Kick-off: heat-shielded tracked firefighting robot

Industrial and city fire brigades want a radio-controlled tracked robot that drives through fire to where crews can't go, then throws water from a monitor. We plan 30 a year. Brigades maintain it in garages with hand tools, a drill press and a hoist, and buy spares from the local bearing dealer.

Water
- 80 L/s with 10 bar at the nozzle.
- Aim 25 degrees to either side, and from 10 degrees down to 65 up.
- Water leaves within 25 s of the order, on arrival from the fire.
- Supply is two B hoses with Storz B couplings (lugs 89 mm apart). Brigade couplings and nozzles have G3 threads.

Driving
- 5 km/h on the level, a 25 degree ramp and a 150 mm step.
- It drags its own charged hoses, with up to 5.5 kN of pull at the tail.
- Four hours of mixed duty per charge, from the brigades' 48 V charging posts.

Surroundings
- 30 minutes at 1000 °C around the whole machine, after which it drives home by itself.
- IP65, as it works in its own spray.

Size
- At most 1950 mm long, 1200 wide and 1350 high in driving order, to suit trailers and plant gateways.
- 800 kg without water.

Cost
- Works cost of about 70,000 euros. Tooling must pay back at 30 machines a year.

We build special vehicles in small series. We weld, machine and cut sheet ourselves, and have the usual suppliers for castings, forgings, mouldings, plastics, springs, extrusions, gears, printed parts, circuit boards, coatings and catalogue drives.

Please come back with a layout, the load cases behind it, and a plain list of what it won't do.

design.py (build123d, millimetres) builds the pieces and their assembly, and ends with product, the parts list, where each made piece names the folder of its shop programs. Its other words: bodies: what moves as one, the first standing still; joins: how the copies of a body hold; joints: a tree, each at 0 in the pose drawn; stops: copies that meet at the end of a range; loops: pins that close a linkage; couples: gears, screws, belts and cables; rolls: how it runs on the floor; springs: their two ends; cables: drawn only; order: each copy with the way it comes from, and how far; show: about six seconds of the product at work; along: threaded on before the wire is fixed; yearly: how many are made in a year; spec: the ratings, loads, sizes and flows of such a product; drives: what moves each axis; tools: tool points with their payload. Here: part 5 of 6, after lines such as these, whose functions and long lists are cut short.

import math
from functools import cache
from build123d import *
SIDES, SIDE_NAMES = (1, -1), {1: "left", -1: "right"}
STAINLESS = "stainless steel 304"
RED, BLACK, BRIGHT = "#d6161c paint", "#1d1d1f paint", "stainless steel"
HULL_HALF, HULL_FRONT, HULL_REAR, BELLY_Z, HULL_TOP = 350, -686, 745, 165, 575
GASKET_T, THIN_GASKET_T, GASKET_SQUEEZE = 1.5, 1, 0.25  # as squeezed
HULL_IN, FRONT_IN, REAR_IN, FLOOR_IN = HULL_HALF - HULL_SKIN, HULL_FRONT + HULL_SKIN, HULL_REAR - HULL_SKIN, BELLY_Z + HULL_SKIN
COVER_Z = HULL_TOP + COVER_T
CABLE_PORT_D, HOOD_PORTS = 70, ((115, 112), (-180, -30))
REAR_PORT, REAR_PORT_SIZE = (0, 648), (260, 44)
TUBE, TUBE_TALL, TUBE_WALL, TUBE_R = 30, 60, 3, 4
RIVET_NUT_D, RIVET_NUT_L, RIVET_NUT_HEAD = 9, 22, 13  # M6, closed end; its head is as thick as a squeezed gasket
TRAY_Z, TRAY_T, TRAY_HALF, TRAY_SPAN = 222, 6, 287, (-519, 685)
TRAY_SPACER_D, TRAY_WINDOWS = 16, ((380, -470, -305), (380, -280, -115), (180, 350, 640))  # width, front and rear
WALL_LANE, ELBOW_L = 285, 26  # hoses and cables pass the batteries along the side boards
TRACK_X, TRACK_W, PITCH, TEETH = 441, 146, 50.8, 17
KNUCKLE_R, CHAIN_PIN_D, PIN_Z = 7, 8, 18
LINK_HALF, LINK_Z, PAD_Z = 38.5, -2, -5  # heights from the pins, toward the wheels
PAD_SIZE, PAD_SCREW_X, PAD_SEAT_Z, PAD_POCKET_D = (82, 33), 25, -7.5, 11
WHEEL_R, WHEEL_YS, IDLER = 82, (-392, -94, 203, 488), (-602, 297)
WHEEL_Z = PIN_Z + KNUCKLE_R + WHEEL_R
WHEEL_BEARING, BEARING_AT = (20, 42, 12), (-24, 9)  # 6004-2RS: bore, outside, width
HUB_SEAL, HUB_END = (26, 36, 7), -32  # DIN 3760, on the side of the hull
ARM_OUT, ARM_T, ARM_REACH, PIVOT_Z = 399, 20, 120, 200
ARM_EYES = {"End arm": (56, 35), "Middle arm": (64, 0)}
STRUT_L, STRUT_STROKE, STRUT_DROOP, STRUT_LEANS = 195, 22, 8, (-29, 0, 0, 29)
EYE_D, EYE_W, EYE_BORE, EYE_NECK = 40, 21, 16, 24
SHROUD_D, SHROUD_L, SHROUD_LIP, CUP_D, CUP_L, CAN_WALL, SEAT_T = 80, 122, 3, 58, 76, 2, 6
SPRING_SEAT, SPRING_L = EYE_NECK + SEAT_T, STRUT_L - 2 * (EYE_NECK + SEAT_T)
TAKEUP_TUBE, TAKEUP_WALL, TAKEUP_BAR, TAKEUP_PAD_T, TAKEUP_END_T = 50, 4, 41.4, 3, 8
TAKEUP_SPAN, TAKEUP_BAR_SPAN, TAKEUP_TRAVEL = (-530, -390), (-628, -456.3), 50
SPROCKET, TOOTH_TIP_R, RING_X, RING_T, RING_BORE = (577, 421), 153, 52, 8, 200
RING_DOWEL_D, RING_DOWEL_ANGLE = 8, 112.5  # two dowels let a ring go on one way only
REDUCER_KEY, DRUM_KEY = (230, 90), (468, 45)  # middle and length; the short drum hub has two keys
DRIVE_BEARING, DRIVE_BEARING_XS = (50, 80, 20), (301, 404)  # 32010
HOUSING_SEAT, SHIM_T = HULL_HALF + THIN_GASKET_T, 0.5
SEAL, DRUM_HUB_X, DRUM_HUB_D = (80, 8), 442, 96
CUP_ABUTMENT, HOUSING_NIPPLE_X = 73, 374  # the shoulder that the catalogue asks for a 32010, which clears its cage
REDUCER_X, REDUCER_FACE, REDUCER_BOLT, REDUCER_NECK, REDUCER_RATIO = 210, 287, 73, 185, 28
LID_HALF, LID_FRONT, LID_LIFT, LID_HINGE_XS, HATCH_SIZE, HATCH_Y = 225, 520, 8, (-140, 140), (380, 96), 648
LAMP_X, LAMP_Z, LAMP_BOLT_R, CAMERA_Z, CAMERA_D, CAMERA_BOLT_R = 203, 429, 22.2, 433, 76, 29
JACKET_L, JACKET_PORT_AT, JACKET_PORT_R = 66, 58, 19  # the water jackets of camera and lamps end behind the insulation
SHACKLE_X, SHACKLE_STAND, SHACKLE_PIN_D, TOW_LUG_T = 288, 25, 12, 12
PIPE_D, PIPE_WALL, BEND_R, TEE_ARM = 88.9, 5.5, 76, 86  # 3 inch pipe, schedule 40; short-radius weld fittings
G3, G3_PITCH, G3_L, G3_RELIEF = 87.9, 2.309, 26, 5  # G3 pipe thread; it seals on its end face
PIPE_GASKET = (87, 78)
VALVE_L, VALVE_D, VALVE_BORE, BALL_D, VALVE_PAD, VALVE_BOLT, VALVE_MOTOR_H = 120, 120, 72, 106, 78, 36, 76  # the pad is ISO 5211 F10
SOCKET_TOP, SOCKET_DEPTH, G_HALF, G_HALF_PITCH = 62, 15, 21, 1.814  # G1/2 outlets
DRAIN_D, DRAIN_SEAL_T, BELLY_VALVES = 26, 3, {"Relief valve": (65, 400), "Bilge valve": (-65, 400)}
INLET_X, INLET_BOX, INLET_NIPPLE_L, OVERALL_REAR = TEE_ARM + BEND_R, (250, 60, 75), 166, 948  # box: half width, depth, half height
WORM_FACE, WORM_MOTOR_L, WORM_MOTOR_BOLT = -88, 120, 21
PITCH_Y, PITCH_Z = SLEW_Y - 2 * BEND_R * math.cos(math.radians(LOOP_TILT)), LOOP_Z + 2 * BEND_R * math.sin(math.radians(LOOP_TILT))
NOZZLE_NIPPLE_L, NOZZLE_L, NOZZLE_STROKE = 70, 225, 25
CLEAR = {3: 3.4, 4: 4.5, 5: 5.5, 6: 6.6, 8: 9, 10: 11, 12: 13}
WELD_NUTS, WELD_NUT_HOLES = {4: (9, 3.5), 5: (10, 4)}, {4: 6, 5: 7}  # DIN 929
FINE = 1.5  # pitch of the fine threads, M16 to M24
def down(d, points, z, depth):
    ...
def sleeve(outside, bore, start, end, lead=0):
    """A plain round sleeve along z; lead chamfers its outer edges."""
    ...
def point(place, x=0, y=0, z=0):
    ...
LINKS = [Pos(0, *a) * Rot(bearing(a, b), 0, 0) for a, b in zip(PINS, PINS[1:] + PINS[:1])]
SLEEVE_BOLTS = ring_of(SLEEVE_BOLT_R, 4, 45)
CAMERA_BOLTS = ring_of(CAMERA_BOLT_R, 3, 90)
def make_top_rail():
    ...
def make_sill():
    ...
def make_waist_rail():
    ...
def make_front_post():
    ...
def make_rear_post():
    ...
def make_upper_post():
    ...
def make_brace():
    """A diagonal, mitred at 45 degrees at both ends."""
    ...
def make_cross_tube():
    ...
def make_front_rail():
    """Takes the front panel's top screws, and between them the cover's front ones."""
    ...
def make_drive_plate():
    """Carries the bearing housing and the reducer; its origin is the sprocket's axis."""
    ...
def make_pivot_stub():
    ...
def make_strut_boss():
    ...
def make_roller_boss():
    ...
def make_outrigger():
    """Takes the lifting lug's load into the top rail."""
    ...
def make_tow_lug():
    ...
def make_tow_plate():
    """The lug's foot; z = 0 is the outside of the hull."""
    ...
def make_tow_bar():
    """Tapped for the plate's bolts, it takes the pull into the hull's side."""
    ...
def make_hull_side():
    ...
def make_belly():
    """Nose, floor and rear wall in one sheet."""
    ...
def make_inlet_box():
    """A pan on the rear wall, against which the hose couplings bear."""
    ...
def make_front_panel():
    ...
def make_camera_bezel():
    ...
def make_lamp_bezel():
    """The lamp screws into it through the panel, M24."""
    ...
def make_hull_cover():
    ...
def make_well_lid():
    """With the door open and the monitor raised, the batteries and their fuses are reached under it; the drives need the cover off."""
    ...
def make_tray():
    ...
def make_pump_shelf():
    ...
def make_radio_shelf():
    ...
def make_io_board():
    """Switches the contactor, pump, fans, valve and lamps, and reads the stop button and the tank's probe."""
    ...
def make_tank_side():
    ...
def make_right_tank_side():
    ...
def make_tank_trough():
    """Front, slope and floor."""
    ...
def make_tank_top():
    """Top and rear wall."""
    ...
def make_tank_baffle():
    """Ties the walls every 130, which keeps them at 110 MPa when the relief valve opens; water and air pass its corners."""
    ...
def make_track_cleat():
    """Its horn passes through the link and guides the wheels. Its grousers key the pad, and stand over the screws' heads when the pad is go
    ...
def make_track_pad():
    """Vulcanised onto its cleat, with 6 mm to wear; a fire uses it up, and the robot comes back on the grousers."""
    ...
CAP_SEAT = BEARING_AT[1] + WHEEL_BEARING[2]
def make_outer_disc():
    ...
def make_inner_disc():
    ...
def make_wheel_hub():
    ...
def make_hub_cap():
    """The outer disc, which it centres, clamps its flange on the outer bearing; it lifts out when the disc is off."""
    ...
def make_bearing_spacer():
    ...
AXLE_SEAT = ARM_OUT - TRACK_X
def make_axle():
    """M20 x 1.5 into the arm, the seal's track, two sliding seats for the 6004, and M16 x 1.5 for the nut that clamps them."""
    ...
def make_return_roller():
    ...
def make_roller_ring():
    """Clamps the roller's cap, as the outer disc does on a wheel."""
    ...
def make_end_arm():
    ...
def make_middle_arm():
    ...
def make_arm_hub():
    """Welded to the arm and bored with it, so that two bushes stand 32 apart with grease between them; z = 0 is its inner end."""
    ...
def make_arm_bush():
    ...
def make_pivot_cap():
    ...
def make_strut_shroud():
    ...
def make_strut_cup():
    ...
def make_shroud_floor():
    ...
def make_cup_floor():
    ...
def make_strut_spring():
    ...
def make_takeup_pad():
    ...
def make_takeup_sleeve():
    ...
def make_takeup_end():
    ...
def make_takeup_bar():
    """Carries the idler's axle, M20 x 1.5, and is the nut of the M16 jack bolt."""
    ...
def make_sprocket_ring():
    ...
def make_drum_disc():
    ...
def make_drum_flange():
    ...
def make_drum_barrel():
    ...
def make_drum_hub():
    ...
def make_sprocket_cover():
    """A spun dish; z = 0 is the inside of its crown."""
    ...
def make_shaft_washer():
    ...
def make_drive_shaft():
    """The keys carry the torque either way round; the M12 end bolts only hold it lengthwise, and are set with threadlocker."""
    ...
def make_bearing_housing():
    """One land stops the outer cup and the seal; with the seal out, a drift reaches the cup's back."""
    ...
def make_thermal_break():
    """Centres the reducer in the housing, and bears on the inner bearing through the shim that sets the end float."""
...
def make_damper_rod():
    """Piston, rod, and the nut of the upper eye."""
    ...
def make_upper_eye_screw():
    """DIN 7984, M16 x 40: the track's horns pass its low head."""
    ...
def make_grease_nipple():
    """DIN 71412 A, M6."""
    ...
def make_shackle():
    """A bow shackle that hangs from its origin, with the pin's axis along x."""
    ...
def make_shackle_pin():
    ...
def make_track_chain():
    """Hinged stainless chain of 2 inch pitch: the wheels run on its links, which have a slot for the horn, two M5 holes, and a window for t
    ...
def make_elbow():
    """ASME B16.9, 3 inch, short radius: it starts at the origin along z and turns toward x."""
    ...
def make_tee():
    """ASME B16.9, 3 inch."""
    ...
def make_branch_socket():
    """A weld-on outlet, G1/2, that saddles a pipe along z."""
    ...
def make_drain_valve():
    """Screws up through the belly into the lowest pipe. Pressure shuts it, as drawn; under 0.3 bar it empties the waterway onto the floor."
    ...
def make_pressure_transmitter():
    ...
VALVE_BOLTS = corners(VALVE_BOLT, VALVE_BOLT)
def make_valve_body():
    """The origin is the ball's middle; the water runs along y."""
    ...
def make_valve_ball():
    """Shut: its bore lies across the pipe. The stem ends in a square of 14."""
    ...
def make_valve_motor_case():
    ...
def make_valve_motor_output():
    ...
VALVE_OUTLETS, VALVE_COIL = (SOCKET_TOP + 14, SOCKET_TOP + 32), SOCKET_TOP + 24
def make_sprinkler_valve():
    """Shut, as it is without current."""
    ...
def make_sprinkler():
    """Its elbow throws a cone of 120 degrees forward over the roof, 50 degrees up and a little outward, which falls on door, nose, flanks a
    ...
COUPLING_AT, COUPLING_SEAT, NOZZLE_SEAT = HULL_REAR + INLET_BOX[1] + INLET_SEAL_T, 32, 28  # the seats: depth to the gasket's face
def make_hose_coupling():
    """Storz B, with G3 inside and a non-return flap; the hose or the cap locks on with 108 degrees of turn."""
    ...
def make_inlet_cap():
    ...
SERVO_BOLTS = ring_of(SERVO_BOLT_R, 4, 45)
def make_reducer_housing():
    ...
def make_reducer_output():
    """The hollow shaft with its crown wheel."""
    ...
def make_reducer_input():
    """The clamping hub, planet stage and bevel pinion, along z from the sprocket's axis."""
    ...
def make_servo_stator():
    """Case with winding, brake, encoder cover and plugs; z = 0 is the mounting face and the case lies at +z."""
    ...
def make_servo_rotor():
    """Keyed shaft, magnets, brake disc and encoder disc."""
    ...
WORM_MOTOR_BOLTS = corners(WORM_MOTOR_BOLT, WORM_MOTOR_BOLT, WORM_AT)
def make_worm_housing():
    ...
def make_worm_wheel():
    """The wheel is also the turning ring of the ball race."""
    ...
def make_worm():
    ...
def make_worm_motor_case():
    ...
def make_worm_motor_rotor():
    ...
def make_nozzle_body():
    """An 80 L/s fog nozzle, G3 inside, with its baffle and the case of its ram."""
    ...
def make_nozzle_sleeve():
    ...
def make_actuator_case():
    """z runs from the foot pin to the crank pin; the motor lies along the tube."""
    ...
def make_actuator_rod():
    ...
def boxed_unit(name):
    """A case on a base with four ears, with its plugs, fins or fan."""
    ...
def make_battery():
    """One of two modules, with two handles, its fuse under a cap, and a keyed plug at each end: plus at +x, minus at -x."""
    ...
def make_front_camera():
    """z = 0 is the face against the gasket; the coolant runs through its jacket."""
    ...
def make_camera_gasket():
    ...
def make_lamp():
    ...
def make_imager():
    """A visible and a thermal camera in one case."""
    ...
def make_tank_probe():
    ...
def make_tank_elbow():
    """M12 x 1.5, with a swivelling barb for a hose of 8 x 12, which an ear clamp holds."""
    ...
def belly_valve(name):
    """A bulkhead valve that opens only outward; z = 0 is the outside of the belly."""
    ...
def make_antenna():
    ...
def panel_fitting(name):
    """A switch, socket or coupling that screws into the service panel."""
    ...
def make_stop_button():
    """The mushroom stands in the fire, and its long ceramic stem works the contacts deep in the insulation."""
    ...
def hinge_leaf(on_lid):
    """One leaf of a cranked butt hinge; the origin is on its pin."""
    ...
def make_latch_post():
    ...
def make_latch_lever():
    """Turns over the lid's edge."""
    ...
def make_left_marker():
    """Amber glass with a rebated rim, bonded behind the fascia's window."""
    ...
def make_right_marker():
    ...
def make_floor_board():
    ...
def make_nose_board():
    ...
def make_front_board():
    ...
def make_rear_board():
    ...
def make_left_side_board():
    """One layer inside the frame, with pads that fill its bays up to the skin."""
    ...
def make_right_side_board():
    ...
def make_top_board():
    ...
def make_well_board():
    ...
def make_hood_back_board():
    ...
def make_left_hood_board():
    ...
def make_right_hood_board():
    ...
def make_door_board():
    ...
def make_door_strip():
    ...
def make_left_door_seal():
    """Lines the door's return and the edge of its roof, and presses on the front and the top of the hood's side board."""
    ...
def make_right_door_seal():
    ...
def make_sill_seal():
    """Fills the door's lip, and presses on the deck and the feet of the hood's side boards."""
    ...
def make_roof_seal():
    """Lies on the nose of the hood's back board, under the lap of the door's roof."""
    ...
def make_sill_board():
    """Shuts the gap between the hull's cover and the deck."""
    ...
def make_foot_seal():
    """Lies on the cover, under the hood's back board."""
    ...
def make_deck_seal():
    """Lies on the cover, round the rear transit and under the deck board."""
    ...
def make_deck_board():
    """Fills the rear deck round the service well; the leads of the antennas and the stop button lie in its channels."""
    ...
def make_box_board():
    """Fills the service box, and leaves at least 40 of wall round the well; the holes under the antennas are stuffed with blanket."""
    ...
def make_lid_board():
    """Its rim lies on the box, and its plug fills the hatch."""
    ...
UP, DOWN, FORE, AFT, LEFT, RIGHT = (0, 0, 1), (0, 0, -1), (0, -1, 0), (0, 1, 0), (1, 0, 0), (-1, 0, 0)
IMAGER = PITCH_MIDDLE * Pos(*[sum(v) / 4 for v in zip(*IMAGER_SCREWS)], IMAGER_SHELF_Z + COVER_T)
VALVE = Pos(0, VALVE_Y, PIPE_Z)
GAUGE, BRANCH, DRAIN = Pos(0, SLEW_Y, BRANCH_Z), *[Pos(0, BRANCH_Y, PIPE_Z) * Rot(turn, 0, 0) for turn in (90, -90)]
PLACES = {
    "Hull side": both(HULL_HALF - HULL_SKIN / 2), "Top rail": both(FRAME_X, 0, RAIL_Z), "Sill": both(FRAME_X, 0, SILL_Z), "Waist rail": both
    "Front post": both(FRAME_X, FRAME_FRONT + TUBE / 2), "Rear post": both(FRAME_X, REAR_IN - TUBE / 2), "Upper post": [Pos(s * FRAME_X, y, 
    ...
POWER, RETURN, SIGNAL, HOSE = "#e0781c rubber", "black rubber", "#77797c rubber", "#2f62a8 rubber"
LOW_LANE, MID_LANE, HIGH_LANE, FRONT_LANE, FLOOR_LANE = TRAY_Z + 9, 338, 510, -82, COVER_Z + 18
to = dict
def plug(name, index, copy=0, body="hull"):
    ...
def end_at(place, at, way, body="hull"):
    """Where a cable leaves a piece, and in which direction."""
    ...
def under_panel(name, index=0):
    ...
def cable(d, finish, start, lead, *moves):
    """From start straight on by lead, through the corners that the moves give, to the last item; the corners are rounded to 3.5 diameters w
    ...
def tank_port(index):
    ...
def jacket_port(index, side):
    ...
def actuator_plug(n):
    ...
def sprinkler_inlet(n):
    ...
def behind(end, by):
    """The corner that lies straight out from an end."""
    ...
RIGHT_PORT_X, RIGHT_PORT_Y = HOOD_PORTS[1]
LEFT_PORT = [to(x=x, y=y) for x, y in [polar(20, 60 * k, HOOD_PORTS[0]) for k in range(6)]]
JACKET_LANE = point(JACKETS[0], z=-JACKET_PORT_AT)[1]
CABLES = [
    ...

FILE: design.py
    cable(7, RETURN, end_at(IMAGER, (0, 53, 50), AFT, "pitch"), 45, to(on="slew", y=PITCH_Y + 100, z=PITCH_Z + 10), to(y=50, z=740), to(on="hull", x=RIGHT_PORT_X + 14, y=RIGHT_PORT_Y, z=670), to(z=490),
          to(x=-137, y=FRONT_LANE, z=420), to(z=262), plug("Controller", 4)),
    cable(7, RETURN, actuator_plug(0), 45, to(on="hull", x=200, y=280, z=670), to(x=-100), to(x=-154, y=222), plug("Motor driver", 4)),
    cable(7, RETURN, actuator_plug(1), 30, to(on="hull", x=-226, y=222, z=690), plug("Motor driver", 0)),
    cable(7, RETURN, end_at(VALVE, (0, 0, VALVE_PAD + VALVE_MOTOR_H + 8), UP), 26, {**LEFT_PORT[3], "z": 490}, to(z=FLOOR_LANE + 16), to(x=75, y=160), to(x=-60, z=COVER_Z + 20), to(x=-105, y=197), plug("Motor driver", 7)),
    # coolant: store, pump, the two fan coils, the jackets of lamps and camera, and back
    cable(12, HOSE, tank_port(0), 582, plug("Coolant pump", 0)),
    cable(12, HOSE, plug("Coolant pump", 2), 106, to(y=-30), plug("Fan coil", 2)),
    cable(12, HOSE, plug("Fan coil", 0), 40, LEFT_PORT[4], to(z=680), to(y=180), to(x=130, y=225, z=770), to(x=45, y=235), plug("Fan coil", 2, 1)),
    cable(12, HOSE, plug("Fan coil", 0, 1), 80, to(x=135), to(y=200, z=680), LEFT_PORT[5], to(z=LAMP_Z), to(x=WALL_LANE), to(y=JACKET_LANE), jacket_port(0, 1)),
    *[cable(12, HOSE, jacket_port(k, -1), 50, behind(jacket_port(k + 1, 1), 50), jacket_port(k + 1, 1)) for k in range(2)],
    cable(12, HOSE, jacket_port(2, -1), WALL_LANE - LAMP_X - JACKET_PORT_R, tank_port(3)),
    # the chiller's couplings and the relief valve; water to the sprinklers
    cable(12, HOSE, tank_port(1), 830, to(y=380, z=495), to(y=450), to(x=112, y=500), to(y=HATCH_Y), to(z=FLOOR_LANE), to(x=125, z=635), under_panel("Coolant coupling", 1)),
    cable(12, HOSE, tank_port(4), 625, to(x=-112), to(y=HATCH_Y), to(z=FLOOR_LANE), to(x=-125, z=635), under_panel("Coolant coupling")),
    cable(12, HOSE, tank_port(2), 850, to(x=150), to(zip("xy", BELLY_VALVES["Relief valve"])), end_at(PLACES["Relief valve"][0], (0, 0, 44), UP)),
    cable(10, RETURN, end_at(BRANCH, (38, VALVE_OUTLETS[0], 0), LEFT), 87, to(z=470), LEFT_PORT[1], to(z=640), to(x=200, y=185, z=655), to(x=275, y=190, z=770), behind(sprinkler_inlet(1), 70), sprinkler_inlet(1)),
    cable(10, RETURN, end_at(BRANCH, (38, VALVE_OUTLETS[1], 0), LEFT), 60, to(z=470), LEFT_PORT[2], to(z=640), to(x=50, y=180, z=660), to(x=-60, y=192, z=740), to(x=-275, z=800), behind(sprinkler_inlet(0), 70), sprinkler_inlet(0)),
]
TRANSIT_T = 15


def transit(at, size):
    """A slit rubber plug that is 1 mm tight in a port of the cover, with a hole for each cable that passes."""
    rising = [(a, c["d"]) for c in CABLES for (_, a, _), (_, b, _) in zip(c["through"], c["through"][1:]) if (a[2] - HULL_TOP) * (b[2] - HULL_TOP) < 0]
    with BuildPart() as p:
        with BuildSketch(Plane.XY.offset(COVER_Z - TRANSIT_T)):
            with Locations(at):
                if size[0] > size[1]:
                    SlotOverall(size[0] + 1, size[1] + 1)
                else:
                    Circle((size[0] + 1) / 2)
        extrude(amount=TRANSIT_T)
        for (x, y, _), d in rising:
            if abs(x - at[0]) < size[0] / 2 and abs(y - at[1]) < size[1] / 2:
                down(d, [(x, y)], COVER_Z, TRANSIT_T)
    return p.part


def make_left_transit():
    return transit(HOOD_PORTS[0], (CABLE_PORT_D, CABLE_PORT_D))


def make_right_transit():
    return transit(HOOD_PORTS[1], (CABLE_PORT_D, CABLE_PORT_D))


def make_rear_transit():
    return transit(REAR_PORT, REAR_PORT_SIZE)


if __name__ == "__main__":
    assembly = Compound(children=[
        *[at * make_hull_side() for at in PLACES["Hull side"]],  # Hull side
        *[at * make_top_rail() for at in PLACES["Top rail"]],  # Top rail
        *[at * make_sill() for at in PLACES["Sill"]],  # Sill
        *[at * make_waist_rail() for at in PLACES["Waist rail"]],  # Waist rail
        *[at * make_front_post() for at in PLACES["Front post"]],  # Front post
        *[at * make_rear_post() for at in PLACES["Rear post"]],  # Rear post
        *[at * make_upper_post() for at in PLACES["Upper post"]],  # Upper post
        *[at * make_brace() for at in PLACES["Brace"]],  # Brace
        *[at * make_cross_tube() for at in PLACES["Cross tube"]],  # Cross tube
        *[at * make_front_rail() for at in PLACES["Front rail"]],  # Front rail
        *[at * make_drive_plate() for at in PLACES["Drive plate"]],  # Drive plate
        *[at * make_pivot_stub() for at in PLACES["Pivot stub"]],  # Pivot stub
        *[at * make_strut_boss() for at in PLACES["Strut boss"]],  # Strut boss
        *[at * make_roller_boss() for at in PLACES["Roller boss"]],  # Roller boss
        *[at * make_outrigger() for at in PLACES["Outrigger"]],  # Outrigger
        *[at * make_takeup_pad() for at in PLACES["Takeup pad"]],  # Takeup pad
        *[at * make_takeup_sleeve() for at in PLACES["Takeup sleeve"]],  # Takeup sleeve
        *[at * make_takeup_end() for at in PLACES["Takeup end"]],  # Takeup end
        *[at * make_belly() for at in PLACES["Belly"]],  # Belly
        *[at * make_inlet_box() for at in PLACES["Inlet box"]],  # Inlet box
        *[at * make_tow_lug() for at in PLACES["Tow lug"]],  # Tow lug
        *[at * make_tow_plate() for at in PLACES["Tow plate"]],  # Tow plate
        *[at * make_tow_bar() for at in PLACES["Tow bar"]],  # Tow bar
        *[at * hex_bolt(10, 20) for at in PLACES["Tow bolt"]],  # Tow bolt
        *[at * make_shackle() for at in PLACES["Shackle"]],  # Shackle
        *[at * make_shackle_pin() for at in PLACES["Shackle pin"]],  # Shackle pin
        *[at * make_floor_board() for at in PLACES["Floor board"]],  # Floor board
        *[at * make_nose_board() for at in PLACES["Nose board"]],  # Nose board
        *[at * make_front_board() for at in PLACES["Front board"]],  # Front board
        *[at * make_rear_board() for at in PLACES["Rear board"]],  # Rear board
        *[at * make_left_side_board() for at in PLACES["Left side board"]],  # Left side board
        *[at * make_right_side_board() for at in PLACES["Right side board"]],  # Right side board
        *[at * make_top_board() for at in PLACES["Top board"]],  # Top board
        *[at * make_tray() for at in PLACES["Tray"]],  # Tray
        *[at * make_front_panel() for at in PLACES["Front panel"]],  # Front panel
        *[at * make_hull_cover() for at in PLACES["Hull cover"]],  # Hull cover
        *[at * make_well_lid() for at in PLACES["Well lid"]],  # Well lid
        *[at * make_well_board() for at in PLACES["Well board"]],  # Well board
        *[at * make_pipe_foot() for at in PLACES["Pipe foot"]],  # Pipe foot
        *[at * make_rivet_nut() for at in PLACES["Rivet nut"]],  # Rivet nut
        *[at * make_cover_gasket() for at in PLACES["Cover gasket"]],  # Cover gasket
        *[at * make_panel_gasket() for at in PLACES["Panel gasket"]],  # Panel gasket
        *[at * make_well_gasket() for at in PLACES["Well gasket"]],  # Well gasket
        *[at * button_screw(5, 10) for at in PLACES["Well screw"]],  # Well screw
        *[at * ring(TRAY_SPACER_D, CLEAR[6], TRAY_Z - TRAY_T - FLOOR_IN - TUBE - GASKET_T) for at in PLACES["Tray spacer"]],  # Tray spacer
        *[at * cap_screw(6, 40) for at in PLACES["Tray screw"]],  # Tray screw
        *[at * button_screw(6, 20) for at in PLACES["Panel screw"]],  # Panel screw
        *[at * make_camera_bezel() for at in PLACES["Camera bezel"]],  # Camera bezel
        *[at * ring(26, 0, 3) for at in PLACES["Camera window"]],  # Camera window
        *[at * make_front_camera() for at in PLACES["Front camera"]],  # Front camera
        *[at * make_camera_gasket() for at in PLACES["Camera gasket"]],  # Camera gasket
        *[at * button_screw(4, 20) for at in PLACES["Camera screw"]],  # Camera screw
        *[at * make_lamp_bezel() for at in PLACES["Lamp bezel"]],  # Lamp bezel
        *[at * make_lamp() for at in PLACES["Lamp"]],  # Lamp
        *[at * ring(38, 24.5, unsqueezed(GASKET_T)) for at in PLACES["Lamp gasket"]],  # Lamp gasket
        *[at * button_screw(3, 10) for at in PLACES["Lamp screw"]],  # Lamp screw
        *[at * button_screw(6, 20) for at in PLACES["Cover screw"]],  # Cover screw
        *[at * make_left_transit() for at in PLACES["Left transit"]],  # Left transit
        *[at * make_right_transit() for at in PLACES["Right transit"]],  # Right transit
        *[at * make_rear_transit() for at in PLACES["Rear transit"]],  # Rear transit
        *[at * make_bearing_housing() for at in PLACES["Bearing housing"]],  # Bearing housing
        *[at * cap_screw(10, 25) for at in PLACES["Housing screw"]],  # Housing screw
        *[at * make_housing_gasket() for at in PLACES["Housing gasket"]],  # Housing gasket
        *[at * ring(DRIVE_BEARING[1] - 0.5, CUP_ABUTMENT, SHIM_T) for at in PLACES["Bearing shim"]],  # Bearing shim
        *[at * ring(SEAL[0] + 0.2, DRIVE_BEARING[0], SEAL[1]) for at in PLACES["Shaft seal"]],  # Shaft seal
        *[at * make_grease_nipple() for at in PLACES["Grease nipple"]],  # Grease nipple
        *[at * ring(63, DRIVE_BEARING[0], DRIVE_BEARING[2]) for at in PLACES["Drive bearing cone"]],  # Drive bearing cone
        *[at * ring(DRIVE_BEARING[1], 63.2, DRIVE_BEARING[2]) for at in PLACES["Drive bearing cup"]],  # Drive bearing cup
        *[at * make_drive_shaft() for at in PLACES["Drive shaft"]],  # Drive shaft
        *[at * parallel_key(*REDUCER_KEY) for at in PLACES["Reducer key"]],  # Reducer key
        *[at * parallel_key(*DRUM_KEY) for at in PLACES["Drum key"]],  # Drum key
        *[at * make_thermal_break() for at in PLACES["Thermal break"]],  # Thermal break
        *[at * make_reducer_post() for at in PLACES["Reducer post"]],  # Reducer post
        *[at * cap_screw(10, 70) for at in PLACES["Reducer screw"]],  # Reducer screw
        *[at * make_reducer_housing() for at in PLACES["Reducer housing"]],  # Reducer housing
        *[at * make_reducer_output() for at in PLACES["Reducer output"]],  # Reducer output
        *[at * make_reducer_input() for at in PLACES["Reducer input"]],  # Reducer input
        *[at * make_servo_stator() for at in PLACES["Servo stator"]],  # Servo stator
        *[at * make_servo_rotor() for at in PLACES["Servo rotor"]],  # Servo rotor
        *[at * cap_screw(8, 30) for at in PLACES["Servo screw"]],  # Servo screw
        *[at * make_drum_hub() for at in PLACES["Drum hub"]],  # Drum hub
        *[at * make_drum_disc() for at in PLACES["Drum disc"]],  # Drum disc
        *[at * make_drum_barrel() for at in PLACES["Drum barrel"]],  # Drum barrel
        *[at * make_drum_flange() for at in PLACES["Drum flange"]],  # Drum flange
        *[at * make_sprocket_ring() for at in PLACES["Sprocket ring"]],  # Sprocket ring
        *[at * make_sprocket_cover() for at in PLACES["Sprocket cover"]],  # Sprocket cover
        *[at * cap_screw(6, 16) for at in PLACES["Ring screw"]],  # Ring screw
        *[at * sleeve(RING_DOWEL_D, 0, 0, 2 * RING_T, 0.8) for at in PLACES["Ring dowel"]],  # Ring dowel
        *[at * button_screw(6, 20) for at in PLACES["Sprocket screw"]],  # Sprocket screw
        *[at * make_shaft_washer() for at in PLACES["Shaft washer"]],  # Shaft washer
        *[at * hex_bolt(12, 30) for at in PLACES["Shaft bolt"]],  # Shaft bolt
        *[at * make_end_arm() for at in PLACES["End arm"]],  # End arm
        *[at * make_middle_arm() for at in PLACES["Middle arm"]],  # Middle arm
        *[at * make_arm_hub() for at in PLACES["Arm hub"]],  # Arm hub
        *[at * make_arm_bush() for at in PLACES["Arm bush"]],  # Arm bush
        *[at * make_pivot_cap() for at in PLACES["Pivot cap"]],  # Pivot cap
        *[at * cap_screw(12, 25) for at in PLACES["Pivot screw"]],  # Pivot screw
        *[at * make_strut_eye() for at in PLACES["Strut eye"]],  # Strut eye
        *[at * make_strut_cup() for at in PLACES["Strut cup"]],  # Strut cup
        *[at * make_cup_floor() for at in PLACES["Cup floor"]],  # Cup floor
        *[at * make_strut_shroud() for at in PLACES["Strut shroud"]],  # Strut shroud
        *[at * make_shroud_floor() for at in PLACES["Shroud floor"]],  # Shroud floor
        *[at * ring(SHROUD_D - 2 * CAN_WALL - 0.2, CUP_D + 4, SHROUD_L - SEAT_T - 2) for at in PLACES["Shroud liner"]],  # Shroud liner
        *[at * make_damper_body() for at in PLACES["Damper body"]],  # Damper body
        *[at * make_damper_rod() for at in PLACES["Damper rod"]],  # Damper rod
        *[at * make_strut_spring() for at in PLACES["Strut spring"]],  # Strut spring
        *[at * make_strut_ball() for at in PLACES["Strut ball"]],  # Strut ball
        *[at * cap_screw(16, 40) for at in PLACES["Eye screw"]],  # Eye screw
        *[at * make_upper_eye_screw() for at in PLACES["Upper eye screw"]],  # Upper eye screw
        *[at * make_takeup_bar() for at in PLACES["Takeup bar"]],  # Takeup bar
        *[at * hex_bolt(16, 110) for at in PLACES["Jack bolt"]],  # Jack bolt
        *[at * nut(16, 8) for at in PLACES["Jack nut"]],  # Jack nut
        *[at * nut(16, 8) for at in PLACES["Jack lock nut"]],  # Jack lock nut
        *[at * make_axle() for at in PLACES["Axle"]],  # Axle
        *[at * make_bearing_spacer() for at in PLACES["Bearing spacer"]],  # Bearing spacer
        *[at * make_hub_cap() for at in PLACES["Hub cap"]],  # Hub cap
        *[at * nut(16, 8) for at in PLACES["Axle nut"]],  # Axle nut
        *[at * ring(HUB_SEAL[1] + 0.2, HUB_SEAL[0], HUB_SEAL[2]) for at in PLACES["Hub seal"]],  # Hub seal
        *[at * ring(27, WHEEL_BEARING[0], WHEEL_BEARING[2]) for at in PLACES["Wheel bearing inner"]],  # Wheel bearing inner
        *[at * ring(WHEEL_BEARING[1], 27.5, WHEEL_BEARING[2]) for at in PLACES["Wheel bearing outer"]],  # Wheel bearing outer
        *[at * make_wheel_hub() for at in PLACES["Wheel hub"]],  # Wheel hub
        *[at * make_outer_disc() for at in PLACES["Outer disc"]],  # Outer disc
        *[at * make_inner_disc() for at in PLACES["Inner disc"]],  # Inner disc
        *[at * cap_screw(5, 60) for at in PLACES["Wheel screw"]],  # Wheel screw
        *[at * make_return_roller() for at in PLACES["Return roller"]],  # Return roller
        *[at * make_roller_ring() for at in PLACES["Roller ring"]],  # Roller ring
        *[at * cap_screw(5, 10) for at in PLACES["Roller screw"]],  # Roller screw
        *[at * make_track_chain() for at in PLACES["Track chain"]],  # Track chain
        *[at * make_track_cleat() for at in PLACES["Track cleat"]],  # Track cleat
        *[at * make_track_pad() for at in PLACES["Track pad"]],  # Track pad
        *[at * button_screw(5, 14) for at in PLACES["Pad screw"]],  # Pad screw
        *[at * make_tee() for at in PLACES["Tee"]],  # Tee
        *[at * make_main_pipe() for at in PLACES["Main pipe"]],  # Main pipe
        *[at * make_valve_body() for at in PLACES["Valve body"]],  # Valve body
        *[at * make_valve_ball() for at in PLACES["Valve ball"]],  # Valve ball
        *[at * make_valve_motor_case() for at in PLACES["Valve motor case"]],  # Valve motor case
        *[at * make_valve_motor_output() for at in PLACES["Valve motor output"]],  # Valve motor output
        *[at * cap_screw(8, 16) for at in PLACES["Valve screw"]],  # Valve screw
        *[at * make_riser() for at in PLACES["Riser"]],  # Riser
        *[at * make_riser_flange() for at in PLACES["Riser flange"]],  # Riser flange
        *[at * o_ring(90) for at in PLACES["Riser seal"]],  # Riser seal
        *[at * make_elbow() for at in PLACES["Elbow"]],  # Elbow
        *[at * make_inlet_nipple() for at in PLACES["Inlet nipple"]],  # Inlet nipple
        *[at * make_hose_coupling() for at in PLACES["Hose coupling"]],  # Hose coupling
        *[at * ring(82, 68, 4) for at in PLACES["Coupling seal"]],  # Coupling seal
        *[at * make_inlet_cap() for at in PLACES["Inlet cap"]],  # Inlet cap
        *[at * cap_screw(6, 12) for at in PLACES["Pipe foot screw"]],  # Pipe foot screw
        *[at * make_branch_socket() for at in PLACES["Branch socket"]],  # Branch socket
        *[at * make_sprinkler_valve() for at in PLACES["Sprinkler valve"]],  # Sprinkler valve
        *[at * make_pressure_transmitter() for at in PLACES["Pressure transmitter"]],  # Pressure transmitter
        *[at * make_drain_valve() for at in PLACES["Drain valve"]],  # Drain valve
        *[at * ring(DRAIN_D + 20, DRAIN_D, 1.5 * DRAIN_SEAL_T) for at in PLACES["Drain seal"]],  # Drain seal
        *[at * make_sprinkler() for at in PLACES["Sprinkler"]],  # Sprinkler
        *[at * nut(16, 8) for at in PLACES["Sprinkler nut"]],  # Sprinkler nut
        *[at * ring(*PIPE_GASKET, unsqueezed(GASKET_T)) for at in PLACES["Pipe gasket"]],  # Pipe gasket
        *[at * ring(122, PIPE_D, 10) for at in PLACES["Inlet seal"]],  # Inlet seal
        *[at * make_swivel_spigot() for at in PLACES["Swivel spigot"]],  # Swivel spigot
        *[at * make_swivel_sleeve() for at in PLACES["Swivel sleeve"]],  # Swivel sleeve
        *[at * make_swivel_liner() for at in PLACES["Swivel liner"]],  # Swivel liner
        *[at * make_worm_housing() for at in PLACES["Worm housing"]],  # Worm housing
        *[at * make_worm_wheel() for at in PLACES["Worm wheel"]],  # Worm wheel
        *[at * make_worm() for at in PLACES["Worm"]],  # Worm
        *[at * make_worm_motor_case() for at in PLACES["Worm motor case"]],  # Worm motor case
        *[at * make_worm_motor_rotor() for at in PLACES["Worm motor rotor"]],  # Worm motor rotor
        *[at * cap_screw(4, 12) for at in PLACES["Worm motor screw"]],  # Worm motor screw
        *[at * o_ring(87) for at in PLACES["Swivel seal"]],  # Swivel seal
        *[at * cap_screw(8, 25) for at in PLACES["Sleeve screw"]],  # Sleeve screw
        *[at * cap_screw(8, 80) for at in PLACES["Slew screw"]],  # Slew screw
        *[at * cap_screw(8, 70) for at in PLACES["Pitch screw"]],  # Pitch screw
        *[at * nut(8, 6.8) for at in PLACES["Pitch nut"]],  # Pitch nut
        *[at * make_loop_pipe() for at in PLACES["Loop pipe"]],  # Loop pipe
        *[at * make_nozzle_nipple() for at in PLACES["Nozzle nipple"]],  # Nozzle nipple
        *[at * make_nozzle_body() for at in PLACES["Nozzle body"]],  # Nozzle body
        *[at * make_nozzle_sleeve() for at in PLACES["Nozzle sleeve"]],  # Nozzle sleeve
        *[at * make_imager_bracket() for at in PLACES["Imager bracket"]],  # Imager bracket
        *[at * make_imager() for at in PLACES["Imager"]],  # Imager
        *[at * cap_screw(4, 8) for at in PLACES["Imager screw"]],  # Imager screw
        *[at * make_tank_side() for at in PLACES["Tank side"]],  # Tank side
        *[at * make_right_tank_side() for at in PLACES["Right tank side"]],  # Right tank side
        *[at * make_tank_trough() for at in PLACES["Tank trough"]],  # Tank trough
        *[at * make_tank_top() for at in PLACES["Tank top"]],  # Tank top
        *[at * make_tank_baffle() for at in PLACES["Tank baffle"]],  # Tank baffle

        *[at * make_tank_elbow() for at in PLACES["Tank elbow"]],  # Tank elbow
        *[at * belly_valve("Relief valve") for at in PLACES["Relief valve"]],  # Relief valve
        *[at * belly_valve("Bilge valve") for at in PLACES["Bilge valve"]],  # Bilge valve
        *[at * nut(16, 8) for at in PLACES["Belly nut"]],  # Belly nut
        *[at * cap_screw(6, 10) for at in PLACES["Tank screw"]],  # Tank screw
        *[at * make_battery() for at in PLACES["Battery"]],  # Battery
        *[at * cap_screw(6, 12) for at in PLACES["Battery screw"]],  # Battery screw
        *[at * make_pump_shelf() for at in PLACES["Pump shelf"]],  # Pump shelf
        *[at * make_radio_shelf() for at in PLACES["Radio shelf"]],  # Radio shelf
        *[at * cap_screw(5, 10) for at in PLACES["Shelf screw"]],  # Shelf screw
        *[at * boxed_unit("Servo driver") for at in PLACES["Servo driver"]],  # Servo driver
        *[at * boxed_unit("Converter") for at in PLACES["Converter"]],  # Converter
        *[at * boxed_unit("Motor driver") for at in PLACES["Motor driver"]],  # Motor driver
        *[at * boxed_unit("Power unit") for at in PLACES["Power unit"]],  # Power unit
        *[at * boxed_unit("Controller") for at in PLACES["Controller"]],  # Controller
        *[at * boxed_unit("Radio") for at in PLACES["Radio"]],  # Radio
        *[at * boxed_unit("Coolant pump") for at in PLACES["Coolant pump"]],  # Coolant pump
        *[at * boxed_unit("Fan coil") for at in PLACES["Fan coil"]],  # Fan coil
        *[at * boxed_unit("Gas sensor") for at in PLACES["Gas sensor"]],  # Gas sensor
        *[at * cap_screw(4, 8) for at in PLACES["Unit screw"]],  # Unit screw
        *[at * make_tank_probe() for at in PLACES["Tank probe"]],  # Tank probe
        *[at * make_io_board() for at in PLACES["IO board"]],  # IO board
        *[at * make_standoff() for at in PLACES["Standoff"]],  # Standoff
        *[at * cap_screw(3, 6) for at in PLACES["Board screw"]],  # Board screw
        *[at * make_door_skin() for at in PLACES["Door skin"]],  # Door skin
        *[at * make_left_door_return() for at in PLACES["Left door return"]],  # Left door return
        *[at * make_right_door_return() for at in PLACES["Right door return"]],  # Right door return
        *[at * make_door_board() for at in PLACES["Door board"]],  # Door board
        *[at * make_left_hood_side() for at in PLACES["Left hood side"]],  # Left hood side
        *[at * make_right_hood_side() for at in PLACES["Right hood side"]],  # Right hood side
        *[at * make_hood_back() for at in PLACES["Hood back"]],  # Hood back
        *[at * make_hood_back_board() for at in PLACES["Hood back board"]],  # Hood back board
        *[at * make_left_hood_board() for at in PLACES["Left hood board"]],  # Left hood board
        *[at * make_right_hood_board() for at in PLACES["Right hood board"]],  # Right hood board
        *[at * make_rear_deck() for at in PLACES["Rear deck"]],  # Rear deck
        *[at * make_service_box() for at in PLACES["Service box"]],  # Service box
        *[at * make_service_panel() for at in PLACES["Service panel"]],  # Service panel
        *[at * make_service_lid() for at in PLACES["Service lid"]],  # Service lid
        *[at * make_lid_board() for at in PLACES["Lid board"]],  # Lid board
        *[at * make_deck_board() for at in PLACES["Deck board"]],  # Deck board
        *[at * make_box_board() for at in PLACES["Box board"]],  # Box board
        *[at * make_front_deck() for at in PLACES["Front deck"]],  # Front deck
        *[at * make_left_fascia() for at in PLACES["Left fascia"]],  # Left fascia
        *[at * make_right_fascia() for at in PLACES["Right fascia"]],  # Right fascia
        *[at * make_left_fender() for at in PLACES["Left fender"]],  # Left fender
        *[at * make_right_fender() for at in PLACES["Right fender"]],  # Right fender
        *[at * make_left_shoulder() for at in PLACES["Left shoulder"]],  # Left shoulder
        *[at * make_right_shoulder() for at in PLACES["Right shoulder"]],  # Right shoulder
        *[at * make_left_shoulder_front() for at in PLACES["Left shoulder front"]],  # Left shoulder front
        *[at * make_right_shoulder_front() for at in PLACES["Right shoulder front"]],  # Right shoulder front
        *[at * make_door_arm() for at in PLACES["Door arm"]],  # Door arm
        *[at * make_door_strip() for at in PLACES["Door strip"]],  # Door strip
        *[at * make_left_door_seal() for at in PLACES["Left door seal"]],  # Left door seal
        *[at * make_right_door_seal() for at in PLACES["Right door seal"]],  # Right door seal
        *[at * make_sill_seal() for at in PLACES["Sill seal"]],  # Sill seal
        *[at * make_roof_seal() for at in PLACES["Roof seal"]],  # Roof seal
        *[at * make_foot_seal() for at in PLACES["Foot seal"]],  # Foot seal
        *[at * make_deck_seal() for at in PLACES["Deck seal"]],  # Deck seal
        *[at * make_sill_board() for at in PLACES["Sill board"]],  # Sill board
        *[at * make_door_bush() for at in PLACES["Door bush"]],  # Door bush
        *[at * make_door_shaft() for at in PLACES["Door shaft"]],  # Door shaft
        *[at * hex_bolt(10, 25) for at in PLACES["Door shaft bolt"]],  # Door shaft bolt
        *[at * make_door_cheek() for at in PLACES["Door cheek"]],  # Door cheek
        *[at * cap_screw(6, 12) for at in PLACES["Cheek screw"]],  # Cheek screw
        *[at * make_actuator_fork() for at in PLACES["Actuator fork"]],  # Actuator fork
        *[at * cap_screw(6, 16) for at in PLACES["Fork screw"]],  # Fork screw
        *[at * make_door_mount() for at in PLACES["Door mount"]],  # Door mount
        *[at * make_crank_bush() for at in PLACES["Crank bush"]],  # Crank bush
        *[at * make_actuator_case() for at in PLACES["Actuator case"]],  # Actuator case
        *[at * make_actuator_rod() for at in PLACES["Actuator rod"]],  # Actuator rod
        *[at * make_clevis_pin() for at in PLACES["Clevis pin"]],  # Clevis pin
        *[at * make_clevis_clip() for at in PLACES["Clevis clip"]],  # Clevis clip
        *[at * button_screw(5, 8) for at in PLACES["Hood screw"]],  # Hood screw
        *[at * make_service_box_end() for at in PLACES["Service box end"]],  # Service box end
        *[at * button_screw(4, 10) for at in PLACES["Service screw"]],  # Service screw
        *[at * panel_fitting("Main switch") for at in PLACES["Main switch"]],  # Main switch
        *[at * make_stop_button() for at in PLACES["Stop button"]],  # Stop button
        *[at * make_stop_boss() for at in PLACES["Stop boss"]],  # Stop boss
        *[at * panel_fitting("Release socket") for at in PLACES["Release socket"]],  # Release socket
        *[at * panel_fitting("Charge socket") for at in PLACES["Charge socket"]],  # Charge socket
        *[at * panel_fitting("Coolant coupling") for at in PLACES["Coolant coupling"]],  # Coolant coupling
        *[at * hinge_leaf(False) for at in PLACES["Box hinge leaf"]],  # Box hinge leaf
        *[at * hinge_leaf(True) for at in PLACES["Lid hinge leaf"]],  # Lid hinge leaf
        *[at * button_screw(4, 8) for at in PLACES["Hinge screw"]],  # Hinge screw
        *[at * weld_nut(4) for at in PLACES["Weld nut M4"]],  # Weld nut M4
        *[at * weld_nut(5) for at in PLACES["Weld nut M5"]],  # Weld nut M5
        *[at * make_latch_post() for at in PLACES["Latch post"]],  # Latch post
        *[at * make_latch_lever() for at in PLACES["Latch lever"]],  # Latch lever
        *[at * make_antenna() for at in PLACES["Antenna"]],  # Antenna
        *[at * nut(12, 6) for at in PLACES["Antenna nut"]],  # Antenna nut
        *[at * make_left_marker() for at in PLACES["Left marker"]],  # Left marker
        *[at * make_right_marker() for at in PLACES["Right marker"]],  # Right marker
        *[at * make_lifting_lug() for at in PLACES["Lifting lug"]],  # Lifting lug
        *[at * cap_screw(10, 30) for at in PLACES["Lug screw"]],  # Lug screw
        *[at * make_fender_tab() for at in PLACES["Fender tab"]],  # Fender tab
        *[at * button_screw(5, 10) for at in PLACES["Tab screw"]],  # Tab screw
        *[at * cap_screw(5, 10) for at in PLACES["Fender screw"]],  # Fender screw
    ])


# ======================================================================== The product
def every(*names):
    return [f"{name}-{k + 1}" for name in names for k in range(len(PLACES[name]))]


def share(index, count, *names):
    """The copies of these pieces that belong to one of count like sets."""
    return [c for name in names for c in every(name)[index * len(PLACES[name]) // count:(index + 1) * len(PLACES[name]) // count]]


def of_side(side, *names):
    return share(SIDES.index(side), 2, *names)


def one(name, index=0):
    return f"{name}-{index + 1}"


def joined(kind, hosts, guests):
    """Each guest with its host; one host may take them all."""
    return [[guest, hosts[k * len(hosts) // len(guests)], kind] for k, guest in enumerate(guests)]


def put(copies, way=UP, travel=60):
    return {"put": copies, "from": list(way), "travel": travel}


def put_each(names, way=UP, travel=60):
    return [put(every(name), way, travel) for name in names]


def group(name, *steps):
    return {"group": name, "steps": [{"put": steps[0]}, *steps[1:]]}


def thread(male, d, pitch, start, end):
    as_point = lambda v: list(v) if isinstance(v, tuple) else [0, 0, v]
    return {"male": male, "d": d, "pitch": pitch, "from": as_point(start), "to": as_point(end)}


MADE = {
    (STAINLESS, BLACK): ["Hull side", "Belly", "Inlet box", "Top rail", "Sill", "Waist rail", "Front post", "Rear post", "Upper post", "Brace", "Cross tube", "Front rail", "Drive plate", "Pivot stub", "Strut boss",
                         "Roller boss", "Tow plate", "Tow bar", "Outrigger", "Takeup pad", "Takeup sleeve", "Takeup end", "Front panel", "Camera bezel", "Lamp bezel", "Hull cover", "Well lid", "Door mount", "Bearing housing", "Drum hub", "Drum disc", "Drum barrel", "Drum flange",
                         "Sprocket cover", "Arm hub", "Strut shroud", "Strut cup", "Shroud floor", "Cup floor"],
    (STAINLESS, RED): ["Door skin", "Left door return", "Right door return", "Door arm", "Left hood side", "Right hood side", "Hood back", "Rear deck", "Service box", "Service box end", "Stop boss", "Service lid",
                       "Front deck", "Left fascia", "Right fascia", "Lifting lug", "Left fender", "Right fender", "Left shoulder", "Right shoulder", "Left shoulder front", "Right shoulder front", "Fender tab"],
    (STAINLESS, BRIGHT): ["Tow lug", "Tray", "Pump shelf", "Radio shelf", "Tank side", "Right tank side", "Tank trough", "Tank top", "Tank baffle", "Track cleat", "Outer disc", "Inner disc", "Wheel hub", "Hub cap", "Bearing spacer",
                          "Return roller", "Roller ring", "End arm", "Middle arm", "Pivot cap", "Takeup bar", "Sprocket ring", "Shaft washer", "Drive shaft", "Reducer post", "Door shaft", "Door cheek",
                          "Actuator fork", "Service panel", "Main pipe", "Riser", "Loop pipe", "Inlet nipple", "Nozzle nipple", "Riser flange", "Pipe foot", "Swivel spigot", "Swivel sleeve", "Imager bracket"],
    ("stainless steel 420", BRIGHT): ["Axle"],  # the bar is bought tempered, to a yield of 600 MPa
    ("phosphor bronze", "bronze"): ["Arm bush", "Door bush", "Swivel liner"],
    ("stainless spring steel 301", BRIGHT): ["Strut spring"],
    ("rubber EPDM", "black rubber"): ["Track pad"],
    ("phenolic laminate", "brown plastic"): ["Thermal break"],
    ("FR4", "green plastic"): ["IO board"],
}
MADE_THREADS = {
    "Axle": [thread(True, 20, 1.5, AXLE_SEAT - 3, AXLE_SEAT + 1 - ARM_T), thread(True, 16, 1.5, CAP_SEAT + 2, CAP_SEAT + 12)],
    **{kind: [thread(False, 20, 1.5, *[(ARM_REACH, WHEEL_Z - PIVOT_Z, s * ARM_T / 2) for s in SIDES])] for kind in ARM_EYES},
    "Takeup bar": [thread(False, 20, 1.5, *[(s * TAKEUP_BAR / 2, IDLER[0], 0) for s in SIDES]), thread(False, 16, 2, (0, TAKEUP_BAR_SPAN[1], 0), (0, TAKEUP_BAR_SPAN[1] - 80, 0))],
    **{name: [thread(True, G3, G3_PITCH, length - G3_L, length)] for name, length in (("Inlet nipple", INLET_NIPPLE_L), ("Nozzle nipple", NOZZLE_NIPPLE_L))},
    "Roller boss": [thread(False, 20, 1.5, ARM_OUT - HULL_HALF, ARM_OUT - HULL_HALF - 24)],
}
# Screws are A2-70 stainless. Those of the drives and the running gear go in with a heat-resistant locking compound, those through the hull with sealing paste.
FASTENERS = {
    "ISO7380 M3x10": ["Lamp screw"], "ISO7380 M4x8": ["Hinge screw"], "ISO7380 M4x10": ["Service screw"], "ISO7380 M4x20": ["Camera screw"], "ISO7380 M5x8": ["Hood screw"], "ISO7380 M5x10": ["Tab screw", "Well screw"],
    "ISO7380 M5x14": ["Pad screw"], "ISO7380 M6x20": ["Panel screw", "Cover screw", "Sprocket screw"],
    "ISO4762 M3x6": ["Board screw"], "ISO4762 M4x8": ["Unit screw", "Imager screw"], "ISO4762 M4x12": ["Worm motor screw"], "ISO4762 M5x10": ["Shelf screw", "Roller screw", "Fender screw"], "ISO4762 M5x60": ["Wheel screw"],
    "ISO4762 M6x10": ["Tank screw"], "ISO4762 M6x12": ["Cheek screw", "Pipe foot screw", "Battery screw"], "ISO4762 M6x16": ["Ring screw", "Fork screw"], "ISO4762 M6x40": ["Tray screw"],
    "ISO4762 M8x16": ["Valve screw"], "ISO4762 M8x25": ["Sleeve screw"], "ISO4762 M8x30": ["Servo screw"], "ISO4762 M8x70": ["Pitch screw"], "ISO4762 M8x80": ["Slew screw"],
    "ISO4762 M10x25": ["Housing screw"], "ISO4762 M10x30": ["Lug screw"], "ISO4762 M10x70": ["Reducer screw"], "ISO4762 M12x25": ["Pivot screw"], "ISO4762 M16x40": ["Eye screw"],
    "ISO4017 M10x20": ["Tow bolt"], "ISO4017 M10x25": ["Door shaft bolt"], "ISO4017 M12x30": ["Shaft bolt"], "ISO4017 M16x110": ["Jack bolt"],
    "ISO4032 M8": ["Pitch nut"], "ISO4035 M12": ["Antenna nut"], "ISO4035 M16": ["Jack nut", "Jack lock nut", "Sprinkler nut", "Belly nut"], "ISO4035 M16x1.5": ["Axle nut"],
    "ISO2338 8x16": ["Ring dowel"], "DIN6799 10": ["Clevis clip"],
}
DARK_SCREWS = ("Panel screw", "Camera screw", "Lamp screw", "Sprocket screw", "Pivot screw", "Housing screw")
GREY, DARK, FOIL = "#8d9298 paint", "#26282b paint", "#d9d5c9 plastic"
SERVO_NAME = "brushless servo motor 48 V 3 kW 3000 rpm 9.5 N m, 130 face, with encoder and 24 V spring-applied brake with a second feed"
REDUCER_NAME = f"right-angle planetary reducer {REDUCER_RATIO}:1, 700 N m, hollow shaft 45"
ROD_END_NAME = "rod end bearing 16, male M16, maintenance-free"
DAMPER_NAME = "stainless oil damper 30 x 30 stroke, 6 kN s/m, silicone oil, with bump and rebound buffers and keyed M16 ends"
WHEEL_BEARING_NAME = "sealed stainless ball bearing 6004-2RS, 20 x 42 x 12, FKM lips, high-temperature grease"
WORM_NAME = "self-locking slewing reducer 62:1 with ball race, hollow shaft 106"
WORM_MOTOR_NAME = "DC motor 24 V 60 W 3000 rpm with 16:1 gear head and multi-turn absolute encoder, IP67"
VALVE_NAME = "three-piece ball valve DN80 16 bar with weld ends and ISO 5211 F10 pad"
VALVE_MOTOR_NAME = "self-locking quarter-turn actuator, motor 24 V 60 W, 100 N m, with position sensor and capacitor return, IP67"
NOZZLE_NAME = "electric fog nozzle 80 L/s with G3 swivel nut, linear actuator, motor 24 V 15 W and position sensor"
ACTUATOR_NAME = "self-locking screw actuator 24 V 70 W 2.5 kN, stroke 160, with limit switches and Hall encoder, IP66"


def bought(name, finish, material, grams=None, *threads):
    return {"bought": name, "finish": finish, "material": material, **({"grams": grams} if grams else {}), **({"threads": list(threads)} if threads else {})}


def board(shape):
    """Microporous board weighs 0.26 g a cm3 with its foil."""
    return bought("microporous insulation board 1000 C in stainless foil, cut to size", FOIL, "ceramic", round(shape.volume * 0.26e-3))


def gasket(name, grams):
    return bought(f"{name}, cut to size", DARK, "felt", grams)


def blanket(shape):
    """Ceramic fibre blanket weighs 0.16 g a cm3 with its cloth."""
    return bought("ceramic fibre blanket 1260 C sewn in silica cloth, cut to size", FOIL, "felt", round(shape.volume * 0.16e-3))


BOUGHT = {
    **{name: {"bought": size, "material": STAINLESS, **({} if name in DARK_SCREWS else {"finish": BRIGHT})} for size, names in FASTENERS.items() for name in names},
    "Floor board": board(make_floor_board()), "Nose board": board(make_nose_board()), "Front board": board(make_front_board()), "Rear board": board(make_rear_board()),
    "Left side board": board(make_left_side_board()), "Right side board": board(make_right_side_board()), "Top board": board(make_top_board()),
    "Hood back board": board(make_hood_back_board()), "Left hood board": board(make_left_hood_board()), "Right hood board": board(make_right_hood_board()),
    "Door board": board(make_door_board()), "Door strip": board(make_door_strip()), "Lid board": board(make_lid_board()), "Well board": board(make_well_board()),
    "Sill board": board(make_sill_board()), "Deck board": board(make_deck_board()), "Box board": board(make_box_board()),
    "Left door seal": blanket(make_left_door_seal()), "Right door seal": blanket(make_right_door_seal()), "Sill seal": blanket(make_sill_seal()),
    "Roof seal": blanket(make_roof_seal()), "Foot seal": blanket(make_foot_seal()), "Deck seal": blanket(make_deck_seal()),
    "Cover gasket": gasket("graphite gasket tape 5 x 2, self-adhesive", 42), "Panel gasket": gasket("graphite gasket tape 5 x 2, self-adhesive", 18), "Housing gasket": gasket("graphite gasket 1.3 mm", 16),
    "Camera gasket": gasket("heat-insulating mica gasket 2 mm", 10), "Lamp gasket": gasket("heat-insulating mica gasket 2 mm", 2),
    "Well gasket": bought("silicone sponge gasket 1.3 mm, cut to size", DARK, "foam", 20),
    "Rivet nut": bought("rivet nut M6, flat head, closed end", BRIGHT, STAINLESS, 7, thread(False, 6, 1, -6, 2 - RIVET_NUT_L)),
    **{f"Weld nut M{d}": bought(f"hexagon weld nut DIN 929 M{d}", BRIGHT, STAINLESS, 2, thread(False, d, pitch, -0.7, WELD_NUTS[d][1])) for d, pitch in ((4, 0.7), (5, 0.8))},
    "Upper eye screw": bought("low head socket screw DIN 7984 M16 x 40", BRIGHT, STAINLESS, 88, thread(True, 16, 2, 0, -40)),
    "Damper body": bought(DAMPER_NAME, BRIGHT, "stainless steel 316", 300, thread(False, 16, 2, SPRING_SEAT, SPRING_SEAT + 20)),
    "Damper rod": bought(DAMPER_NAME, BRIGHT, "stainless steel 420", 140, thread(False, 16, 2, STRUT_L - SPRING_SEAT, STRUT_L - SPRING_SEAT - 18)),
    "Shroud liner": bought("microporous pipe shell 76 x 62 in stainless foil, cut to length", FOIL, "ceramic", 45),
    "Wheel bearing inner": bought(WHEEL_BEARING_NAME, BRIGHT, "stainless steel 420", 24), "Wheel bearing outer": bought(WHEEL_BEARING_NAME, BRIGHT, "stainless steel 420", 45),
    "Hub seal": bought("radial shaft seal 26 x 36 x 7 FKM with dust lip", "black rubber", "rubber FKM", 7), "Grease nipple": bought("grease nipple DIN 71412 A M6", BRIGHT, STAINLESS, 3, thread(True, 6, 1, 0, -5)),
    "Track chain": bought(f"hinged stainless track chain, 50.8 pitch, {len(LINKS)} links", BRIGHT, STAINLESS, 25000,
                          *[thread(False, 5, 0.8, *[point(at, s * PAD_SCREW_X, PITCH / 2, z) for z in (LINK_Z, KNUCKLE_R)]) for at in LINKS for s in SIDES]),
    "Strut eye": bought(ROD_END_NAME, BRIGHT, STAINLESS, 140, thread(True, 16, 2, EYE_NECK, EYE_NECK + 22)), "Strut ball": bought(ROD_END_NAME, BRIGHT, "stainless steel 420", 35),
    "Shackle": bought("bow shackle 10 mm, 1 t", BRIGHT, STAINLESS, 140, thread(False, SHACKLE_PIN_D, 1.75, (-8, 0, 0), (-20, 0, 0))),
    "Shackle pin": bought("shackle screw pin 12 mm", BRIGHT, STAINLESS, 55, thread(True, SHACKLE_PIN_D, 1.75, (-8, 0, 0), (-21, 0, 0))),
    "Drive bearing cone": bought("tapered roller bearing 32010, 50 x 80 x 20", "steel", "bearing steel 100Cr6", 200),
    "Drive bearing cup": bought("tapered roller bearing 32010, 50 x 80 x 20", "steel", "bearing steel 100Cr6", 170),
    "Shaft seal": bought("radial shaft seal 50 x 80 x 8 FKM", "black rubber", "rubber FKM", 40),
    "Reducer key": bought("parallel key DIN 6885 A 14 x 9 x 90", "steel", "steel C45", 86), "Drum key": bought("parallel key DIN 6885 A 14 x 9 x 45", BRIGHT, "stainless steel 316", 42),
    "Bearing shim": bought("shim ring 73 x 79.5, 0.1 to 1 mm, chosen for 0.05 of end float", BRIGHT, STAINLESS, 3),
    "Reducer housing": bought(REDUCER_NAME, GREY, "aluminium A356", 8000, *[thread(False, 8, 1.25, (REDUCER_NECK, u, REDUCER_X + v), (REDUCER_NECK - 19, u, REDUCER_X + v)) for u, v in SERVO_BOLTS]),
    "Reducer output": bought(REDUCER_NAME, "steel", "case-hardening steel 16MnCr5", 3600), "Reducer input": bought(REDUCER_NAME, "steel", "case-hardening steel 16MnCr5", 2300),
    "Servo stator": bought(SERVO_NAME, DARK, "aluminium 6061-T6", 11500), "Servo rotor": bought(SERVO_NAME, "steel", "steel C45", 4500),
    "Tee": bought("weld tee 3 inch sch 40 ASME B16.9", BRIGHT, STAINLESS, 2500), "Elbow": bought("weld elbow 90 deg short radius 3 inch sch 40 ASME B16.9", BRIGHT, STAINLESS, 1360),
    "Valve body": bought(VALVE_NAME, BRIGHT, "stainless steel 316", 4600, *[thread(False, 8, 1.25, (x, y, VALVE_PAD), (x, y, VALVE_PAD - 12)) for x, y in VALVE_BOLTS]),
    "Valve ball": bought(VALVE_NAME, BRIGHT, "stainless steel 316", 1900),
    "Valve motor case": bought(VALVE_MOTOR_NAME, GREY, "aluminium A356", 1500), "Valve motor output": bought(VALVE_MOTOR_NAME, "steel", "steel C45", 350),
    "Branch socket": bought("weld-on outlet G1/2", BRIGHT, STAINLESS, 80, thread(False, G_HALF, G_HALF_PITCH, (0, SOCKET_TOP, 0), (0, SOCKET_TOP - SOCKET_DEPTH, 0))),
    **{name: bought(label, finish, material, grams, thread(True, G_HALF, G_HALF_PITCH, (0, SOCKET_TOP, 0), (0, SOCKET_TOP - 12, 0))) for name, label, finish, material, grams in (
        ("Sprinkler valve", "solenoid valve G1/2 16 bar 24 V 10 W", "brass", "brass CW617N", 700), ("Drain valve", "automatic drain valve G1/2 16 bar, opens under 0.3 bar", BRIGHT, STAINLESS, 260),
        ("Pressure transmitter", "pressure transmitter 0 to 16 bar G1/2, 24 V, 4 to 20 mA", BRIGHT, STAINLESS, 120))},
    "Drain seal": bought("silicone sponge ring 46 x 26 x 4.5", "black rubber", "foam", 2),
    "Sprinkler": bought("full cone spray nozzle 120 deg on an elbow, 40 L/min, bulkhead M16", BRIGHT, STAINLESS, 120, thread(True, 16, 2, 0, -24)),
    "Hose coupling": bought("Storz B fixed coupling DIN 14308 with non-return flap, G3 inside", BRIGHT, STAINLESS, 2800, thread(False, G3, G3_PITCH, 4, COUPLING_SEAT)),
    "Coupling seal": bought("Storz B pressure seal EPDM", "black rubber", "rubber EPDM", 8), "Riser seal": bought("O-ring 90 x 3 EPDM", "black rubber", "rubber EPDM", 2),
    "Inlet cap": bought("insulated Storz B blank cap DIN 14312", BLACK, STAINLESS, 900),
    "Inlet seal": bought("silicone sponge ring 122 x 89 x 10", "black rubber", "foam", 25),
    "Pipe gasket": bought("flat gasket G3, 87 x 78 x 2 EPDM", "black rubber", "rubber EPDM", 3), "Swivel seal": bought("O-ring 87 x 3 EPDM", "black rubber", "rubber EPDM", 2),
    "Crank bush": bought("wrapped plain bush 12 x 14 x 8 ISO 3547, graphite-filled bronze", "bronze", "phosphor bronze", 3),
    "Worm housing": bought(WORM_NAME, RED, "aluminium A356", 2000, *[thread(False, 4, 0.7, (WORM_FACE, y, z), (WORM_FACE + 8, y, z)) for y, z in WORM_MOTOR_BOLTS]),
    "Worm": bought(WORM_NAME, "steel", "case-hardening steel 16MnCr5", 300),
    "Worm wheel": bought(WORM_NAME, "bronze", "phosphor bronze", 3400, *[thread(False, 8, 1.25, (x, y, WHEEL_TOP), (x, y, WHEEL_TOP - 20)) for x, y in SLEEVE_BOLTS]),
    "Worm motor case": bought(WORM_MOTOR_NAME, DARK, "mild steel S235", 900), "Worm motor rotor": bought(WORM_MOTOR_NAME, "copper", "steel C45", 400),
    "Nozzle body": bought(NOZZLE_NAME, DARK, "aluminium 6061-T6", 2800, thread(False, G3, G3_PITCH, 0, NOZZLE_SEAT)), "Nozzle sleeve": bought(NOZZLE_NAME, DARK, "aluminium 6061-T6", 1400),
    "Imager": bought("visible camera and thermal imager 24 V 6 W, IP67", GREY, "aluminium 6061-T6", 1100),
    "Actuator case": bought(ACTUATOR_NAME, GREY, "aluminium 6061-T6", 1700), "Actuator rod": bought(ACTUATOR_NAME, BRIGHT, STAINLESS, 700),
    "Clevis pin": bought("clevis pin 12 x 32 ISO 2341, grooved", BRIGHT, STAINLESS, 34),
    "Battery": bought("LiFePO4 battery 24 V 150 Ah, 450 A for 10 s, with management board, thermistors, fuse and cell protection", "#2d4a73 paint", "mild steel S235", 42500),
    "Servo driver": bought("servo driver 48 V 80 A, 200 A peak, CAN, with brake output and safe torque off", GREY, "aluminium 6061-T6", 1900),
    "Converter": bought("DC converter 48 V to 24 V 25 A", GREY, "aluminium 6061-T6", 800), "Motor driver": bought("six-channel DC motor driver 24 V 10 A, CAN, encoder inputs, IP67", GREY, "aluminium 6061-T6", 600),
    "Power unit": bought("power distribution box 48 V with five self-resetting electronic fuses, precharge and 400 A contactor", DARK, "PA6-GF30 V0", 1900),
    "Controller": bought("vehicle controller 24 V 20 W with inclinometer, CAN, analogue and three video inputs", DARK, "aluminium 6061-T6", 1100), "Radio": bought("data and video radio 24 V 10 W, 1000 m", GREY, "aluminium 6061-T6", 350),
    "Coolant pump": bought("coolant pump 24 V 30 W with expansion vessel", DARK, "PPS-GF40", 800), "Fan coil": bought("fan coil 120 mm, fan 24 V 6 W, IP68", "aluminium", "aluminium 3003-H14", 900),
    "Gas sensor": bought("gas sensor CO, CH4, H2S, H2 and temperature, 24 V 2 W, IP66", "#d9a514 paint", "aluminium 6061-T6", 400),
    "Tank probe": bought("surface temperature probe, NTC 10k", "aluminium", "aluminium 6061-T6", 8),
    "Tank elbow": bought("swivel hose elbow M12 x 1.5 for 8 mm bore, with sealing ring", BRIGHT, STAINLESS, 35, thread(True, 12, FINE, 0, -8)),
    **{name: bought(label, BRIGHT, STAINLESS, 55, thread(True, 16, 2, 0, 24)) for name, label in (("Relief valve", "relief valve 0.5 bar, bulkhead M16"), ("Bilge valve", "non-return bilge drain, bulkhead M16"))},
    "Front camera": bought("camera 24 V 4 W in a water-cooled steel jacket", DARK, STAINLESS, 600, *[thread(False, 4, 0.7, (x, y, 0), (x, y, -12)) for x, y in CAMERA_BOLTS]),
    "Camera window": bought("quartz window 26 x 3", "#2a2d31 glass", "glass", 4), "Lamp": bought("LED lamp 24 V 10 W with quartz front and water jacket, M24", "#3a3d40 glass", STAINLESS, 300, thread(True, 24, 1.5, 0, 24)),
    "Antenna": bought("heat-resistant whip antenna with ceramic bushing and mineral-insulated lead, M12", BRIGHT, STAINLESS, 120, thread(True, 12, 1.75, 0, -16)),
    "Stop button": bought("emergency stop button with stainless mushroom and ceramic stem, two break contacts, IP67, M22", RED, STAINLESS, 190, thread(True, 22, FINE, 0, -10)),
